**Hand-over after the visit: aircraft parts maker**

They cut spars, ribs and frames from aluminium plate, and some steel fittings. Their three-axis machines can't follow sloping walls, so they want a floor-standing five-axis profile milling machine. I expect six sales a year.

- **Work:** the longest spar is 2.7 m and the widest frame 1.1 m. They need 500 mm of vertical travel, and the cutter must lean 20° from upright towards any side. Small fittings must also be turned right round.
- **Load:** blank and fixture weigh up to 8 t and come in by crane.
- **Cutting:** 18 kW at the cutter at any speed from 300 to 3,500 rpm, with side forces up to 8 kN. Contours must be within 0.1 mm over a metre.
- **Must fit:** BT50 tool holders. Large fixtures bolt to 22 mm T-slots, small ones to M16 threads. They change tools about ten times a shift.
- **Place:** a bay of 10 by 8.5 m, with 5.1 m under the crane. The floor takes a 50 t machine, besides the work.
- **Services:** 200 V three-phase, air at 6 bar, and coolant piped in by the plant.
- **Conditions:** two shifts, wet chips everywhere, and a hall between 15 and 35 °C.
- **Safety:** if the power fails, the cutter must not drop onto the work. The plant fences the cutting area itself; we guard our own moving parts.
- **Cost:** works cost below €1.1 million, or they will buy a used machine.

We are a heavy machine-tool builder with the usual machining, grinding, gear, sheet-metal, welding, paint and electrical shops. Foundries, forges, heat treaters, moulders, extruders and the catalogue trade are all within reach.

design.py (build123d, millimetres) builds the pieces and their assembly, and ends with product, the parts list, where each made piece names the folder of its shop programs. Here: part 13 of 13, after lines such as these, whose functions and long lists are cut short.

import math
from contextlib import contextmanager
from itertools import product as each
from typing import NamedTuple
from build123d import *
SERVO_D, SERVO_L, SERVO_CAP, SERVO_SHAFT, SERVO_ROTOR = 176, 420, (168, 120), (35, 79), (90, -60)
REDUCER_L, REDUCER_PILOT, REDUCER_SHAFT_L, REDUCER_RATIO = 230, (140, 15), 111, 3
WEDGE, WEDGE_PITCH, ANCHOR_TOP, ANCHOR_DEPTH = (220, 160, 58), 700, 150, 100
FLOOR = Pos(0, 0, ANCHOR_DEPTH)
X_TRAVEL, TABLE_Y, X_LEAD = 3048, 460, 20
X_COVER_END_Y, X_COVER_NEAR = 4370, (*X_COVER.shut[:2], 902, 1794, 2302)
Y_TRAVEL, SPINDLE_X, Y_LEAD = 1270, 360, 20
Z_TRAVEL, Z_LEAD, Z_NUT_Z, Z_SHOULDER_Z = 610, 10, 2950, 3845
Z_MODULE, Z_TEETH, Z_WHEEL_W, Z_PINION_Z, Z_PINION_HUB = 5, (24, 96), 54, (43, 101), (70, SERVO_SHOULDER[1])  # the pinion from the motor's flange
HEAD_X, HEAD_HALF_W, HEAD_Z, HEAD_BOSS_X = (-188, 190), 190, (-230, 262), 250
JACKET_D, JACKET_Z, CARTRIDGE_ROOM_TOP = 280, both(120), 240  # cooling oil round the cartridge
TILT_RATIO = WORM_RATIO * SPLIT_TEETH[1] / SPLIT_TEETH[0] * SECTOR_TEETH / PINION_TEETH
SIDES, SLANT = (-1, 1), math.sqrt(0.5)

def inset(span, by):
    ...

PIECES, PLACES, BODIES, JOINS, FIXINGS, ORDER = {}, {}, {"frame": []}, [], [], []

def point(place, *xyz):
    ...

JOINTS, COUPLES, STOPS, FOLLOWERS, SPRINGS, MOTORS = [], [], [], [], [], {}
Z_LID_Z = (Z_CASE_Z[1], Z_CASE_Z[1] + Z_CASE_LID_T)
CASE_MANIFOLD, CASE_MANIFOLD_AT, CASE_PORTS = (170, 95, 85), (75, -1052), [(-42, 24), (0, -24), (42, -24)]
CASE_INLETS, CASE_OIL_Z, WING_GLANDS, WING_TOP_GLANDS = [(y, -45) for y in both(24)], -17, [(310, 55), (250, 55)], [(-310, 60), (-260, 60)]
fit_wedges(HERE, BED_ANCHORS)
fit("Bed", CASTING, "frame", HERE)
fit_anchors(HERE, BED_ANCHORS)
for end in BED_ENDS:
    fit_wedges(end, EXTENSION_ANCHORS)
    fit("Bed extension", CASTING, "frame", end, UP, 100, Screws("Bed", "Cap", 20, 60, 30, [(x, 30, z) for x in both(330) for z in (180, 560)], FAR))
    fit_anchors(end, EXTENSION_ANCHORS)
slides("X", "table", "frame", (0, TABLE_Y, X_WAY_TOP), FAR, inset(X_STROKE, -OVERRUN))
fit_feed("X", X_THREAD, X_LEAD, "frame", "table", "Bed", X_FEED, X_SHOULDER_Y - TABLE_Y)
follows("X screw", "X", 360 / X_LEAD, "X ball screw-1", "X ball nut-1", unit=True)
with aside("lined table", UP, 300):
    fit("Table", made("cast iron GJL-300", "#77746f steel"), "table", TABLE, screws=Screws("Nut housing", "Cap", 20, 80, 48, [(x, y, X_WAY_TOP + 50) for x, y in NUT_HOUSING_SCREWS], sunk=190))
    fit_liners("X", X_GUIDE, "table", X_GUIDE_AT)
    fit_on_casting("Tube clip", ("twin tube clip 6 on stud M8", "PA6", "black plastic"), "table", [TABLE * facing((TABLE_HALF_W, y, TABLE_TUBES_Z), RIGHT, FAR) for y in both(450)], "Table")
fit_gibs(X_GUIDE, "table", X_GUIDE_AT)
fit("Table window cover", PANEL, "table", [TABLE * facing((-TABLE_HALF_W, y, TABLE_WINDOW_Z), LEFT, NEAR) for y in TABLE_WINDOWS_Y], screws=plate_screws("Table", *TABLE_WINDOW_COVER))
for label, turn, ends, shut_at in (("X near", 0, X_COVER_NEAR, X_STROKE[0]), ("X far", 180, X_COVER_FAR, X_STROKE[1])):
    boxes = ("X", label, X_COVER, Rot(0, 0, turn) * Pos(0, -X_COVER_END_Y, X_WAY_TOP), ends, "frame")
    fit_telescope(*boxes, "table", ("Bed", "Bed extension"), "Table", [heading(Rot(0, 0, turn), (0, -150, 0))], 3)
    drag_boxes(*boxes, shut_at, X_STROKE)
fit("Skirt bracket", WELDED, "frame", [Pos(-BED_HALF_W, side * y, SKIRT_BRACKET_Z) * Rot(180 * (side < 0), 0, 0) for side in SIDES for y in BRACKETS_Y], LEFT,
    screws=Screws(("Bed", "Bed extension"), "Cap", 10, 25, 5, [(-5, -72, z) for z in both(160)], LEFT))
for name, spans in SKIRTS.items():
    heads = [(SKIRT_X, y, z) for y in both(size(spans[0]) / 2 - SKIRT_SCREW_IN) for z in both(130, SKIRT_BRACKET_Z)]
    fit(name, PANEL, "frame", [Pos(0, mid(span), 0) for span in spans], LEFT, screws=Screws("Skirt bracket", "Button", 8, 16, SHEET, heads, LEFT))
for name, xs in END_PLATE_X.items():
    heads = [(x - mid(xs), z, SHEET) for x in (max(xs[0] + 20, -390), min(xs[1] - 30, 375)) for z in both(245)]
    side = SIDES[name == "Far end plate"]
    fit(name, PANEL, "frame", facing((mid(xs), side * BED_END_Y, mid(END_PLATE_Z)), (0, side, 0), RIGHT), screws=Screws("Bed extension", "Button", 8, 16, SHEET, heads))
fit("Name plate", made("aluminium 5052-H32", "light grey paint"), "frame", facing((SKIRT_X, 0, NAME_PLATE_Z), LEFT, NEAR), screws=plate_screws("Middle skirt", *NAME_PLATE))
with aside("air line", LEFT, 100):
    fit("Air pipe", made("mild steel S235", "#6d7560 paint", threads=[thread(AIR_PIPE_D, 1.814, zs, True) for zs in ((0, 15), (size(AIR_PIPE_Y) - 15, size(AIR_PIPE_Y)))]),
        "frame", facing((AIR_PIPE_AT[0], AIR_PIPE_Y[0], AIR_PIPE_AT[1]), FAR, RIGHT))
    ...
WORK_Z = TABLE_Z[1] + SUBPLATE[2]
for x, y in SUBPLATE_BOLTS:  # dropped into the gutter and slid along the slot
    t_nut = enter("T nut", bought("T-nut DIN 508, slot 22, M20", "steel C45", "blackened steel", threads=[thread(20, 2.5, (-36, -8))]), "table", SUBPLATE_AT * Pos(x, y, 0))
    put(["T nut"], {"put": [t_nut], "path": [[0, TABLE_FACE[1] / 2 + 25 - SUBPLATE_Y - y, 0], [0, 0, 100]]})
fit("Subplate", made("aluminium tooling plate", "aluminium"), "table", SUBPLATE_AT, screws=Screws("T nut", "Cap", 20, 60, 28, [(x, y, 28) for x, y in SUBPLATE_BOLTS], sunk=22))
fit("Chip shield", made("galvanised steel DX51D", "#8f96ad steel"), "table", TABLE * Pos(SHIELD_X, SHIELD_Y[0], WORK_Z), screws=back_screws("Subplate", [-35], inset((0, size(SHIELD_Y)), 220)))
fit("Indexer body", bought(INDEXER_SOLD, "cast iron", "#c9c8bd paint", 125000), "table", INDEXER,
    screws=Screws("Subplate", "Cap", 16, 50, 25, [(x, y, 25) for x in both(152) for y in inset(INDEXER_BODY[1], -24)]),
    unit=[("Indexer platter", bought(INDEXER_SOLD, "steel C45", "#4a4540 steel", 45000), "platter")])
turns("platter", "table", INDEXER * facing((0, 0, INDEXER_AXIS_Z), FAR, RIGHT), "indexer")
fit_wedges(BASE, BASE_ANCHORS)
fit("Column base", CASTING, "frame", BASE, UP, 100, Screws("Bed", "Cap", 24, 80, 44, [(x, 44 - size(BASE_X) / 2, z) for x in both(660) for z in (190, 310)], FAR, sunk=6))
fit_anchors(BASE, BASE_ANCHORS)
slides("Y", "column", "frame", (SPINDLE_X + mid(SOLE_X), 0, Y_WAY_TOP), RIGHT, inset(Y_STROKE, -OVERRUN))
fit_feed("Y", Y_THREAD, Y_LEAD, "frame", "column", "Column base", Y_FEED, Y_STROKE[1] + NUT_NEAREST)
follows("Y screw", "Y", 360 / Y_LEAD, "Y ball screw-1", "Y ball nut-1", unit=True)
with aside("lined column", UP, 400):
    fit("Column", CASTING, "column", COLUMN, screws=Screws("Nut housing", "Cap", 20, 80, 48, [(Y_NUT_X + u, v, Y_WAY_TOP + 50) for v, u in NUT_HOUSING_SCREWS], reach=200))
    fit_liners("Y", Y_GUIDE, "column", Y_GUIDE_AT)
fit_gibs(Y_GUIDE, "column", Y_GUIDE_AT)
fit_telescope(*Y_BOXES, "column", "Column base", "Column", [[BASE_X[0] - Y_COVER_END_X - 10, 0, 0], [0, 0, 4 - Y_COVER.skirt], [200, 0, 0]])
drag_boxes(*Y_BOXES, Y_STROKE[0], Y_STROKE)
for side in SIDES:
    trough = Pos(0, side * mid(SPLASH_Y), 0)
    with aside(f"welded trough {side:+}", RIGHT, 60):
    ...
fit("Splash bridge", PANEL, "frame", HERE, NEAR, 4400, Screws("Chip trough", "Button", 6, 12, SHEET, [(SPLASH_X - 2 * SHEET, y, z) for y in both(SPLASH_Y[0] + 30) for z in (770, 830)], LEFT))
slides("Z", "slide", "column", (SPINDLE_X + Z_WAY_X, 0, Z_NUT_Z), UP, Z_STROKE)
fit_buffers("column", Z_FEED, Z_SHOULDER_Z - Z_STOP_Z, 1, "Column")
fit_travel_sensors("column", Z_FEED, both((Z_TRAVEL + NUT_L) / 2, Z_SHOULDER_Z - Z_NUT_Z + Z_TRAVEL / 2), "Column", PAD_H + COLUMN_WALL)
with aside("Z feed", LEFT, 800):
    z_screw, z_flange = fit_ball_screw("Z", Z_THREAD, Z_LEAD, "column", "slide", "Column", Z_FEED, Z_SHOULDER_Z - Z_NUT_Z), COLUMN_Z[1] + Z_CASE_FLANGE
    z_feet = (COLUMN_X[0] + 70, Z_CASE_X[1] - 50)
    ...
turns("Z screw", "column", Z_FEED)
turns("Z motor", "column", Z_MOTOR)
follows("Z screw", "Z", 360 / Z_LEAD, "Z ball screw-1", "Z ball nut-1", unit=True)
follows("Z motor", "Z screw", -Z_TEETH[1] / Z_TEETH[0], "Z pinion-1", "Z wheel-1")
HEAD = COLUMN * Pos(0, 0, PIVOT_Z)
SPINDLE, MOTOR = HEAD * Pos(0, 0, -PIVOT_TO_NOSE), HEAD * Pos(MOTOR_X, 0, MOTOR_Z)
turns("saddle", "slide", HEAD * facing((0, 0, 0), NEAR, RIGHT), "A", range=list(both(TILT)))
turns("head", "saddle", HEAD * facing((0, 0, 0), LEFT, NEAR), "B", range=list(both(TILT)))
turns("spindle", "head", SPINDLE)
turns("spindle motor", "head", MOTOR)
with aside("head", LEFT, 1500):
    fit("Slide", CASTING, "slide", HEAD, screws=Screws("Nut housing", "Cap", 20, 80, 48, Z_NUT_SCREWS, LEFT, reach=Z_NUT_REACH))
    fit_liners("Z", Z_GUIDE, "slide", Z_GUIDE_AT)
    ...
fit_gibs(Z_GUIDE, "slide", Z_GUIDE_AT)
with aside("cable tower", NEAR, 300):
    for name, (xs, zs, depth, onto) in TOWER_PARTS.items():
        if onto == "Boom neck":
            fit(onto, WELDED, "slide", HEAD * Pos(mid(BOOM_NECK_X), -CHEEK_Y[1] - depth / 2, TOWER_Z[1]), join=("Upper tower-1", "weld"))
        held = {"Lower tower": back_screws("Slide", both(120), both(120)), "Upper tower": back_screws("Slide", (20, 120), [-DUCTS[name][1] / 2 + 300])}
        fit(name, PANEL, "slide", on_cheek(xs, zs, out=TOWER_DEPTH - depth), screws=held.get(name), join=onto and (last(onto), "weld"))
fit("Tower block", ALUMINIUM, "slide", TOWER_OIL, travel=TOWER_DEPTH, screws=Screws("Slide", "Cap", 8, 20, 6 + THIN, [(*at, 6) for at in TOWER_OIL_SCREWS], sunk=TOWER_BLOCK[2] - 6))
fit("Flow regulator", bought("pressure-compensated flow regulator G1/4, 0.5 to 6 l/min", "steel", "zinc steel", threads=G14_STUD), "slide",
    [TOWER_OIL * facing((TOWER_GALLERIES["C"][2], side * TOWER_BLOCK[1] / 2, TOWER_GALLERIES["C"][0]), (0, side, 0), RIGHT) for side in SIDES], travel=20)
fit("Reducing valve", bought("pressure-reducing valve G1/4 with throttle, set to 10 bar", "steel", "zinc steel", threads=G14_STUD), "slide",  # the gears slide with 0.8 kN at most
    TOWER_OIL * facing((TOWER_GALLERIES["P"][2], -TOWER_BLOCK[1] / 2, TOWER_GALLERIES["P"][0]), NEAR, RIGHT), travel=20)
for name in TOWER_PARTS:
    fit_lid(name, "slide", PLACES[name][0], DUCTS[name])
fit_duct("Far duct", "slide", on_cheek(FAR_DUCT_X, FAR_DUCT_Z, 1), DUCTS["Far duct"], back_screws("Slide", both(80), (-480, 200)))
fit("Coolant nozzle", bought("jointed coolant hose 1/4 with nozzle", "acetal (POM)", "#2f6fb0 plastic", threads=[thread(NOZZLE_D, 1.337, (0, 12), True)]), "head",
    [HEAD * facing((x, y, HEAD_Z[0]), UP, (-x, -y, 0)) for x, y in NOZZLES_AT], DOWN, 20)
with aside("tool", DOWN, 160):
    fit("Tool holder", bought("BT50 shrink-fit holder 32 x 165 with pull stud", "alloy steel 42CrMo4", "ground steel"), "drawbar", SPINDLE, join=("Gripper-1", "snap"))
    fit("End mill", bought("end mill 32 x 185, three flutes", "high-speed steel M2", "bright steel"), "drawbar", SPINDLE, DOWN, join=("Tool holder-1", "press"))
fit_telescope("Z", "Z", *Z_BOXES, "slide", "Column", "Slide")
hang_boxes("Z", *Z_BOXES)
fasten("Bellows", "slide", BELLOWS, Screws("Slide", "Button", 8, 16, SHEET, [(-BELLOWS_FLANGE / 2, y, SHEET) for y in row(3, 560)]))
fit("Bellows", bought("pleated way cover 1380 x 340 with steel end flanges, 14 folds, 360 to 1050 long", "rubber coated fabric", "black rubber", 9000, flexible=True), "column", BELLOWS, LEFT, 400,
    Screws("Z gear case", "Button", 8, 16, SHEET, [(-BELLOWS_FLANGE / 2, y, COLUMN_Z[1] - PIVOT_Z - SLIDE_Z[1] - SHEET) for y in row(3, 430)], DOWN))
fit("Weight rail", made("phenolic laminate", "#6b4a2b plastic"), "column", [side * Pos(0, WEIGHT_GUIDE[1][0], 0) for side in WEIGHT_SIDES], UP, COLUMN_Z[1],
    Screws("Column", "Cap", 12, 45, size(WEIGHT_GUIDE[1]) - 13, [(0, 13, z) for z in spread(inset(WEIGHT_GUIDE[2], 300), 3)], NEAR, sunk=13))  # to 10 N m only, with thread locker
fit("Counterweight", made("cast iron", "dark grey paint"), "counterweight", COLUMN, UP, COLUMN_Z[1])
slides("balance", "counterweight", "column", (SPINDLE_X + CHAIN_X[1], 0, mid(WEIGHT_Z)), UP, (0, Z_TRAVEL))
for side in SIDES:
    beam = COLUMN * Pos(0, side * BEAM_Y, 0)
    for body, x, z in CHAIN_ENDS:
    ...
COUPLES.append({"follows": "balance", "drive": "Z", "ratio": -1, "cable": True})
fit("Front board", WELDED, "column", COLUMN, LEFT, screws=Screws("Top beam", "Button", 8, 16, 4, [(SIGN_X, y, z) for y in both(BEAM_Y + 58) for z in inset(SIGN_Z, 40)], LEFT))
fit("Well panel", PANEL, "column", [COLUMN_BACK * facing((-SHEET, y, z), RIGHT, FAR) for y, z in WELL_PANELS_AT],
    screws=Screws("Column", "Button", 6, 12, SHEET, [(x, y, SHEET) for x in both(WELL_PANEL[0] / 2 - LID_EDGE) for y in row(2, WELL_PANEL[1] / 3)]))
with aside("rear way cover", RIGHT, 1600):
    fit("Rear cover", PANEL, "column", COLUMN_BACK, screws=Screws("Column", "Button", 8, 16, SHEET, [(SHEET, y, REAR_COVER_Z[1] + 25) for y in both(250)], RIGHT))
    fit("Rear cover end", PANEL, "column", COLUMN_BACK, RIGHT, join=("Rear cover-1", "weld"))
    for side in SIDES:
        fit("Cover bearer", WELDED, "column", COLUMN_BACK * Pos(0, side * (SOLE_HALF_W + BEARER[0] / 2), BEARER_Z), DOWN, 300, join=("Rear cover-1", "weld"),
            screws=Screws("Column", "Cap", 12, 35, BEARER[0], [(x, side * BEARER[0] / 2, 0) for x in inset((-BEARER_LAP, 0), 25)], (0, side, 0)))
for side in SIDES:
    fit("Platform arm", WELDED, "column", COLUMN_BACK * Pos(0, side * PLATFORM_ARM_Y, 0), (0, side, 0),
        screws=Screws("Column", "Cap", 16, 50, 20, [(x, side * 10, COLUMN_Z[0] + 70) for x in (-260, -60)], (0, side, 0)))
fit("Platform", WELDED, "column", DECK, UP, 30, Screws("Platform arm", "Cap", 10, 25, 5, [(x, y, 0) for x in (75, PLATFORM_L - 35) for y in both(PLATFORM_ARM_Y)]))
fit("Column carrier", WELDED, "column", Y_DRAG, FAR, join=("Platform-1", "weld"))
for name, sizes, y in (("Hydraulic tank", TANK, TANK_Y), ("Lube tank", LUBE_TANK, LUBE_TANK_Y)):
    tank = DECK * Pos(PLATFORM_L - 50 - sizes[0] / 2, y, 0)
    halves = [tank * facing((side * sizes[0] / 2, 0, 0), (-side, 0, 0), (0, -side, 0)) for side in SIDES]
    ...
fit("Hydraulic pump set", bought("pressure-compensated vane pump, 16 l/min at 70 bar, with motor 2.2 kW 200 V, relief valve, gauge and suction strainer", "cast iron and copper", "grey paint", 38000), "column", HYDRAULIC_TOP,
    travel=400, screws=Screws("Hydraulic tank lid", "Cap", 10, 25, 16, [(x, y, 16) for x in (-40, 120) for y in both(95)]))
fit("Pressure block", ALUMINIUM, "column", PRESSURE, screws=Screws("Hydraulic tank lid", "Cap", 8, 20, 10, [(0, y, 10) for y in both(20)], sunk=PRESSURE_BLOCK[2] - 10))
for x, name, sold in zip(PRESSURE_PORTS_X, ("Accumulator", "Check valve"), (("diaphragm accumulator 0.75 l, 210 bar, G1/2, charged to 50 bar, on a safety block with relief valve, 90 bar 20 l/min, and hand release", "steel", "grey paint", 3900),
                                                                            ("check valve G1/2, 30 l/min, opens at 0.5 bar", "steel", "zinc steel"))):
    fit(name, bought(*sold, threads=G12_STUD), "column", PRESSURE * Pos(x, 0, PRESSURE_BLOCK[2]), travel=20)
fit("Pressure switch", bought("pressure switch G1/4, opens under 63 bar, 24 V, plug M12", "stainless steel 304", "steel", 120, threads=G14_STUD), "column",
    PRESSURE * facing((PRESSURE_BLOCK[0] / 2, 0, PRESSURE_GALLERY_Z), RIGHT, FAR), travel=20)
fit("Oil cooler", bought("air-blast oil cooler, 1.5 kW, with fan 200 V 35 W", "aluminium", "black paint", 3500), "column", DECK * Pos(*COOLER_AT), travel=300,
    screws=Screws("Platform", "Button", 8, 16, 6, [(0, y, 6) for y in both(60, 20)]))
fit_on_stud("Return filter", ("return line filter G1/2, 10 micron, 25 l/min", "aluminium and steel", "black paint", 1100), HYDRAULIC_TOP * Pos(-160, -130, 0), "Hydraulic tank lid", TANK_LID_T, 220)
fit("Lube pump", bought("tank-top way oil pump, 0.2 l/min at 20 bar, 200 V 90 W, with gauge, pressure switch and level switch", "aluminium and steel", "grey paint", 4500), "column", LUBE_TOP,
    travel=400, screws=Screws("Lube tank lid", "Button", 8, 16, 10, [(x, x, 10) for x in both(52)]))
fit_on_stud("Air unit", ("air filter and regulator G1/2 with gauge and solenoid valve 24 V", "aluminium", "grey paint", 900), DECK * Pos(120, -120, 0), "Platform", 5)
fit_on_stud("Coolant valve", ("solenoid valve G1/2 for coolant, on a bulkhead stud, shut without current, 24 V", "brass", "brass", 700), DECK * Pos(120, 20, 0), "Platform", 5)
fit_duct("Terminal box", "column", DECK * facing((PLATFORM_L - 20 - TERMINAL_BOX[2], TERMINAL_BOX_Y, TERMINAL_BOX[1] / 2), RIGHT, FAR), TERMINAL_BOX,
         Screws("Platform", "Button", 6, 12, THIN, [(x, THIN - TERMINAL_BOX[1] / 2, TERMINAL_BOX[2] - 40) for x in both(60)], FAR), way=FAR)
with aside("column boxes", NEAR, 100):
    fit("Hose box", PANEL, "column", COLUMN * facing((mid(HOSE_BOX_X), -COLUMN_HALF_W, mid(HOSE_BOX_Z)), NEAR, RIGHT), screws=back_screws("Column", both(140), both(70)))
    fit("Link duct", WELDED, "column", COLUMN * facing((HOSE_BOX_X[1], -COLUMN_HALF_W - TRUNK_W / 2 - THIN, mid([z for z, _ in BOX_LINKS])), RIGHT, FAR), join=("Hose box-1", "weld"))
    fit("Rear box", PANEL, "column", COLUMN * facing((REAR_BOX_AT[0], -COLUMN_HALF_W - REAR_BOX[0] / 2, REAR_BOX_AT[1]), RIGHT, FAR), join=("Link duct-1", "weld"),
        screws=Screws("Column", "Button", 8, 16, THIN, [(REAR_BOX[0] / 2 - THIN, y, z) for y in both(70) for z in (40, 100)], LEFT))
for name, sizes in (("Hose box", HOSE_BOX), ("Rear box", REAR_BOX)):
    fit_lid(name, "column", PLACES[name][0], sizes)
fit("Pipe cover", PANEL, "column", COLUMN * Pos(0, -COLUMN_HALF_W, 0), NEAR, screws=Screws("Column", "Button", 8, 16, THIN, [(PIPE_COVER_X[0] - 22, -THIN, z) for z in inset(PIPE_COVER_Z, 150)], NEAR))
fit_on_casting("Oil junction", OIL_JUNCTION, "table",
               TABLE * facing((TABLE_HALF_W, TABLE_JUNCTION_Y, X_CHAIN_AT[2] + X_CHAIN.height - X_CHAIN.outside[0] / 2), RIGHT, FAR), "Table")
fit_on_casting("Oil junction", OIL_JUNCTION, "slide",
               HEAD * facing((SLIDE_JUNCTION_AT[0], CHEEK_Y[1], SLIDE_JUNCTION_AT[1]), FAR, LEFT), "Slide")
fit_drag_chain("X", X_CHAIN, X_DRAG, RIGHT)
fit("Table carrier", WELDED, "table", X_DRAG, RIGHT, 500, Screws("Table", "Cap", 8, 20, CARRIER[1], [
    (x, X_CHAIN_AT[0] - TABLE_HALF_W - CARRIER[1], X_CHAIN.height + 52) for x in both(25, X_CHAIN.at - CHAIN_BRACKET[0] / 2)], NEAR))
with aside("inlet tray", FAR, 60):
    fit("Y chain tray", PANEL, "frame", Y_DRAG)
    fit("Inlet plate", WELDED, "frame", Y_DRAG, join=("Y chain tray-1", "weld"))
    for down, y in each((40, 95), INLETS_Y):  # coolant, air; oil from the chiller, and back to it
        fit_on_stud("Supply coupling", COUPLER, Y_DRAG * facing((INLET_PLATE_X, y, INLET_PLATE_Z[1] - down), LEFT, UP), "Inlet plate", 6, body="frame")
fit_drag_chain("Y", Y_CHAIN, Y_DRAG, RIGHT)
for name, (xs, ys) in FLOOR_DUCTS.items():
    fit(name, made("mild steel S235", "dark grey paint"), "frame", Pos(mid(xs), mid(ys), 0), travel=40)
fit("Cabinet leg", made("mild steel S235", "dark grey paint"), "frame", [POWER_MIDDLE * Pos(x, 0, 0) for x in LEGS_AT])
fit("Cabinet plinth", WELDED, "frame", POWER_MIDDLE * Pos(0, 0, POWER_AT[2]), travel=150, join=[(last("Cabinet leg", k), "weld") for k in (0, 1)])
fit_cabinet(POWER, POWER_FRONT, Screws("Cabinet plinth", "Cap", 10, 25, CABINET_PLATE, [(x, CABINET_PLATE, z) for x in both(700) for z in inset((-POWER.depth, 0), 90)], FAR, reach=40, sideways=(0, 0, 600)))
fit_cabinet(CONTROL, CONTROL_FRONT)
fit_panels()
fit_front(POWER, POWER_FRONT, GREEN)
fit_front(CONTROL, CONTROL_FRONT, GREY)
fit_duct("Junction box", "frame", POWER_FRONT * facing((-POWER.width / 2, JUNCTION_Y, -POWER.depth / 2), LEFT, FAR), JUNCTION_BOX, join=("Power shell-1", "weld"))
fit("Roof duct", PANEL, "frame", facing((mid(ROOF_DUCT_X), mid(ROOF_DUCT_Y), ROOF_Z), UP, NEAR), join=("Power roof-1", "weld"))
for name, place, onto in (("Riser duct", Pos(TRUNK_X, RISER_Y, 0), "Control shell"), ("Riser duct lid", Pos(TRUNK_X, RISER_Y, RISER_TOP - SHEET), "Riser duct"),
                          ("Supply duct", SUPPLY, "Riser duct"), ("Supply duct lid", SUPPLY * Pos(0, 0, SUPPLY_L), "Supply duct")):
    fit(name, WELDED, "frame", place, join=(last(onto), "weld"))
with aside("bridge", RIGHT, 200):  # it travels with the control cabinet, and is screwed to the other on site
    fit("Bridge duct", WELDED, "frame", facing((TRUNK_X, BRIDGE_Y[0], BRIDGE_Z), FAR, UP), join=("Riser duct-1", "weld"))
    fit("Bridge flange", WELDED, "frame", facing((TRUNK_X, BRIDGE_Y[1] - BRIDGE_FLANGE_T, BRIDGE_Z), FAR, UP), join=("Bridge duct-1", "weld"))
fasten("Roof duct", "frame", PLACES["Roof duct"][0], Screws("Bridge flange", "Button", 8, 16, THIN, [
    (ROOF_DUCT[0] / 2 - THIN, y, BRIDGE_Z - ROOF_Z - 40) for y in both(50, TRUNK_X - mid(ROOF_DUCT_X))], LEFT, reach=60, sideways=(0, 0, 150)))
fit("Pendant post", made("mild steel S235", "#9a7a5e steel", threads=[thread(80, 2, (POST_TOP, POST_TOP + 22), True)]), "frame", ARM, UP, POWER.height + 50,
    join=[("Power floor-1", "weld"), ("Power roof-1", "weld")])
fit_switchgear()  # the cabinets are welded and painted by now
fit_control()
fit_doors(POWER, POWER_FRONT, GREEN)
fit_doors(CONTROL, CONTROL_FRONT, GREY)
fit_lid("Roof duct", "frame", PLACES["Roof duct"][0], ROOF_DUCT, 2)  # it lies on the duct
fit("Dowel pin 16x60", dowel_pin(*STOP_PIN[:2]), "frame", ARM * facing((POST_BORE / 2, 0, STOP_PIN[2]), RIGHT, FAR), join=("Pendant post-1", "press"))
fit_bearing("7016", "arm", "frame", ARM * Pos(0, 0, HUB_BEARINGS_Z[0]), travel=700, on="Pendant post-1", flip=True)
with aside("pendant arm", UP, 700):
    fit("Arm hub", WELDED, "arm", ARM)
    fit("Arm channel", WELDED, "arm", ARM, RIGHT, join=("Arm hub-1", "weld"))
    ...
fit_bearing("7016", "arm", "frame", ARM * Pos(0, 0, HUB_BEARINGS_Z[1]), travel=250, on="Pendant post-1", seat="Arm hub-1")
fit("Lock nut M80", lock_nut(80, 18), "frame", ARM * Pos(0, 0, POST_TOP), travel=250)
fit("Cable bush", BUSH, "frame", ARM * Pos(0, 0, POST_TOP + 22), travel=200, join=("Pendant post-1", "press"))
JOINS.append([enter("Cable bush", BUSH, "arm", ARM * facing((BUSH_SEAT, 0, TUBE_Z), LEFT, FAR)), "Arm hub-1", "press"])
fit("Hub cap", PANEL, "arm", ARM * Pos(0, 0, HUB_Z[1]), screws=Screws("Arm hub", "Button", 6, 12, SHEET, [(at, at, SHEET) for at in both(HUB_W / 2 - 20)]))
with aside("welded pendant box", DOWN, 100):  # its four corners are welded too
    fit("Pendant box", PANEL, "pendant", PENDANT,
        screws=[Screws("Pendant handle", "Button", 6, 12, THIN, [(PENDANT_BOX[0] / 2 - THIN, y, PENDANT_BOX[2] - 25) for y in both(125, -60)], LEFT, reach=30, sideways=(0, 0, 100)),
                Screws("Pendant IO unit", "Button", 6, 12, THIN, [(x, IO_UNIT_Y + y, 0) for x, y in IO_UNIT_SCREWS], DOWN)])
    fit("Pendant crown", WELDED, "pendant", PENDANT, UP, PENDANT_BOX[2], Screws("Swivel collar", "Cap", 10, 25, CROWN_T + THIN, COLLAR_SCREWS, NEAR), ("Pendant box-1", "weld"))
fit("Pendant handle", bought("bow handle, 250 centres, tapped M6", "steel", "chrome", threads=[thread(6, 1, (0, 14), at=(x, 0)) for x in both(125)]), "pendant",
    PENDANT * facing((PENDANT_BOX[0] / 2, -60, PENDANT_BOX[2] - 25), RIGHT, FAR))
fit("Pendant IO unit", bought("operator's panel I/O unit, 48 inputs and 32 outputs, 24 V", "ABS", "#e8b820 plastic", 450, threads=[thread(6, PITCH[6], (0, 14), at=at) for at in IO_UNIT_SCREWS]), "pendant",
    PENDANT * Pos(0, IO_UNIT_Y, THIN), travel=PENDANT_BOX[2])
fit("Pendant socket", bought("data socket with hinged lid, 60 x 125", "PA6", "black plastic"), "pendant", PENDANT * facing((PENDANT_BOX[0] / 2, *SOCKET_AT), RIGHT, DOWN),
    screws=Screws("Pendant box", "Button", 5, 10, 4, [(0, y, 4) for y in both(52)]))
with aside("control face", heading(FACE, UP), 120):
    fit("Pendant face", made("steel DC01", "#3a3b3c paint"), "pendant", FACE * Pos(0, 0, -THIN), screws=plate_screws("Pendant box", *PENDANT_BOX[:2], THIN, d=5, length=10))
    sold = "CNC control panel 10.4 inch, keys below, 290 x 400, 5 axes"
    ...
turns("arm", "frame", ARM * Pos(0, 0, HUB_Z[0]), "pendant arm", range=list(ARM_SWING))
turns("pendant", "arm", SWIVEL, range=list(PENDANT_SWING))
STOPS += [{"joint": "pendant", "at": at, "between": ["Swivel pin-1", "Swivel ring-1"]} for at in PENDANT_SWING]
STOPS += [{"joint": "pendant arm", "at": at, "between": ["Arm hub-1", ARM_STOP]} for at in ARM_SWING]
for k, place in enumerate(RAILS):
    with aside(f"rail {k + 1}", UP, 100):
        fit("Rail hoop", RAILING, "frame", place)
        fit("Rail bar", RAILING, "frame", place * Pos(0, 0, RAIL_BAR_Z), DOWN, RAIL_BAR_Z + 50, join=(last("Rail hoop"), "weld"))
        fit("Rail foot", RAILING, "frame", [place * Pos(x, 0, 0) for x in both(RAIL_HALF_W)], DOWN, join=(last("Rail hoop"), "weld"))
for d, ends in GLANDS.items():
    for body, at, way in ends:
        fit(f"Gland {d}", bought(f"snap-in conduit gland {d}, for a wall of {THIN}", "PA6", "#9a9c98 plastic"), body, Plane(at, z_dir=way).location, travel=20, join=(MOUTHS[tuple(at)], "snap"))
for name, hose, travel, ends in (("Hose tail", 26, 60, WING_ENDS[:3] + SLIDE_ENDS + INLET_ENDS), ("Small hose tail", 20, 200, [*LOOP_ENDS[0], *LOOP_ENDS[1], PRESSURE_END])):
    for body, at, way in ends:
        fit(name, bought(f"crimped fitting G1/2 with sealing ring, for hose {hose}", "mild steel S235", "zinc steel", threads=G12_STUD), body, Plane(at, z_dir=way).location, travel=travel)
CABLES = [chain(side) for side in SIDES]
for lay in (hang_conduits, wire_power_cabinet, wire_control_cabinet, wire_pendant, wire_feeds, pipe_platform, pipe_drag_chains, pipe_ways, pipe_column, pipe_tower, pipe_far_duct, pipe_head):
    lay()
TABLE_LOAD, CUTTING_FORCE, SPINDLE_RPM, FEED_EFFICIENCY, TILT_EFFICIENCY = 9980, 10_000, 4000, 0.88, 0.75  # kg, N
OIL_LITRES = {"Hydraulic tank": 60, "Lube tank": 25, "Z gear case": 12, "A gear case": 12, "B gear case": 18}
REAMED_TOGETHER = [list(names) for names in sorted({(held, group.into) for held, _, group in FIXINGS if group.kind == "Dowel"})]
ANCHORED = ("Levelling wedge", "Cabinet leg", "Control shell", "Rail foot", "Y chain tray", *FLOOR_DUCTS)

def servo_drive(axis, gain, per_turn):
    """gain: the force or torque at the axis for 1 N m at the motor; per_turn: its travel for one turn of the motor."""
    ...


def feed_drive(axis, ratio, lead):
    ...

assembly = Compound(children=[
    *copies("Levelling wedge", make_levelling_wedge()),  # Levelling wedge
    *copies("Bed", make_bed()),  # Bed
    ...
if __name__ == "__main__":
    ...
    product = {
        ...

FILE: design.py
        "pieces": PIECES,
        "bodies": BODIES,
        "joins": JOINS,
        "joints": JOINTS,
        "stops": STOPS,
        "couples": COUPLES,
        "followers": FOLLOWERS,
        "springs": SPRINGS,
        "slings": [["Bellows-1", "column", "slide"]],
        "drives": [
            feed_drive("X", REDUCER_RATIO, X_LEAD), feed_drive("Y", REDUCER_RATIO, Y_LEAD), feed_drive("Z", Z_TEETH[1] / Z_TEETH[0], Z_LEAD),
            *(servo_drive(axis, TILT_RATIO * TILT_EFFICIENCY, 360 / TILT_RATIO) for axis in "AB"),
            {"joint": "spindle", "by": ["Spindle motor-1", "Spindle motor shaft-1"], "rated": 195, "peak": 235, "speed": 6 * SPINDLE_RPM, "brake": False},
            {"joint": "range", "by": ["Shift cylinder-1", "Shift rod-1"], "rated": 490, "peak": 800, "speed": 50, "brake": False},
            {"joint": "release", "by": ["Release cylinder-1", "Release piston-1"], "rated": 37500, "peak": 37500, "speed": 50, "brake": False},
            {"joint": "indexer", "by": ["Indexer body-1", "Indexer platter-1"], "rated": 400, "peak": 800, "speed": 50, "brake": True},
        ],
        "tools": [{"on": "Subplate-1", "at": point(FLOOR, 0, TABLE_Y, WORK_Z), "payload_kg": TABLE_LOAD}, {"on": "Spindle-1", "at": point(FLOOR * SPINDLE, 0, 0, 0), "payload_kg": 20}],
        "cables": [cable | {"through": [[body, point(FLOOR, *at), *way] for body, at, *way in cable["through"]]} for cable in CABLES],
        "order": ORDER,
        "tolerances": {"together": REAMED_TOGETHER},
        "show": [
            {"move": {"X": -700, "Y": -400, "Z": -260, "spindle": 1080}, "seconds": 1.5},
            {"move": {"X": -1200, "Z": -360, "A": 20, "B": -20, "spindle": 2160}, "seconds": 1.5},
            {"move": {"X": -1750, "Y": -750, "A": -20, "B": 20, "indexer": 90, "spindle": 3240}, "seconds": 1.5},
            {"move": {"X": 0, "Y": 0, "Z": 0, "A": 0, "B": 0, "spindle": 4320}, "seconds": 1.5},
        ],
        "carries": [{"on": ["Subplate-1"], "newtons": round(9.81 * TABLE_LOAD, -2)}],
        "fills": [{"in": f"{vessel}-1", "of": "mineral oil", "litres": litres} for vessel, litres in OIL_LITRES.items()],
        "stands": False,
        "mounted": [f"{name}-{k + 1}" for name in ANCHORED for k in range(len(PLACES[name]))],
        "spec": {
            "size": [None, 2 * X_COVER_END_Y, ANCHOR_DEPTH + Z_LID_Z[1] + SERVO_L + SERVO_CAP[1]],
            "grams": 41_300_000,
            "volts": 200,
            "watts": 50_000,
            "mates": [["Spindle-1", "BT50 spindle"], ["Tool holder-1", "BT50 holder"], ["Table-1", "T-slot 22"]],
            "work": [{"drive": axis, "by": "motor", "out": axis, "travel": travel, "newtons": CUTTING_FORCE} for axis, travel in zip("XYZ", (X_TRAVEL, Y_TRAVEL, Z_TRAVEL))],
            "flows": [
                {"of": "oil", "bar": 5, "bore": 8, **{end: point(FLOOR * HEAD, 0, side * (HEAD_HALF_W - 10), z) for end, side, z in zip(("in", "out"), SIDES, inset(JACKET_Z, 20))}},
                {"of": "water", "bar": 5, "bore": 10, "in": point(FLOOR * PLACES["Slide manifold"][0], CASE_MANIFOLD[0] / 2 - 10, *CASE_INLETS[0]), "out": point(FLOOR * PLACES["Slide manifold"][0], *CASE_PORTS[2], 10 - CASE_MANIFOLD[2])},
            ],
            "loads": [{"in": "Release cylinder-1", "bar": 70}],
        },
    }
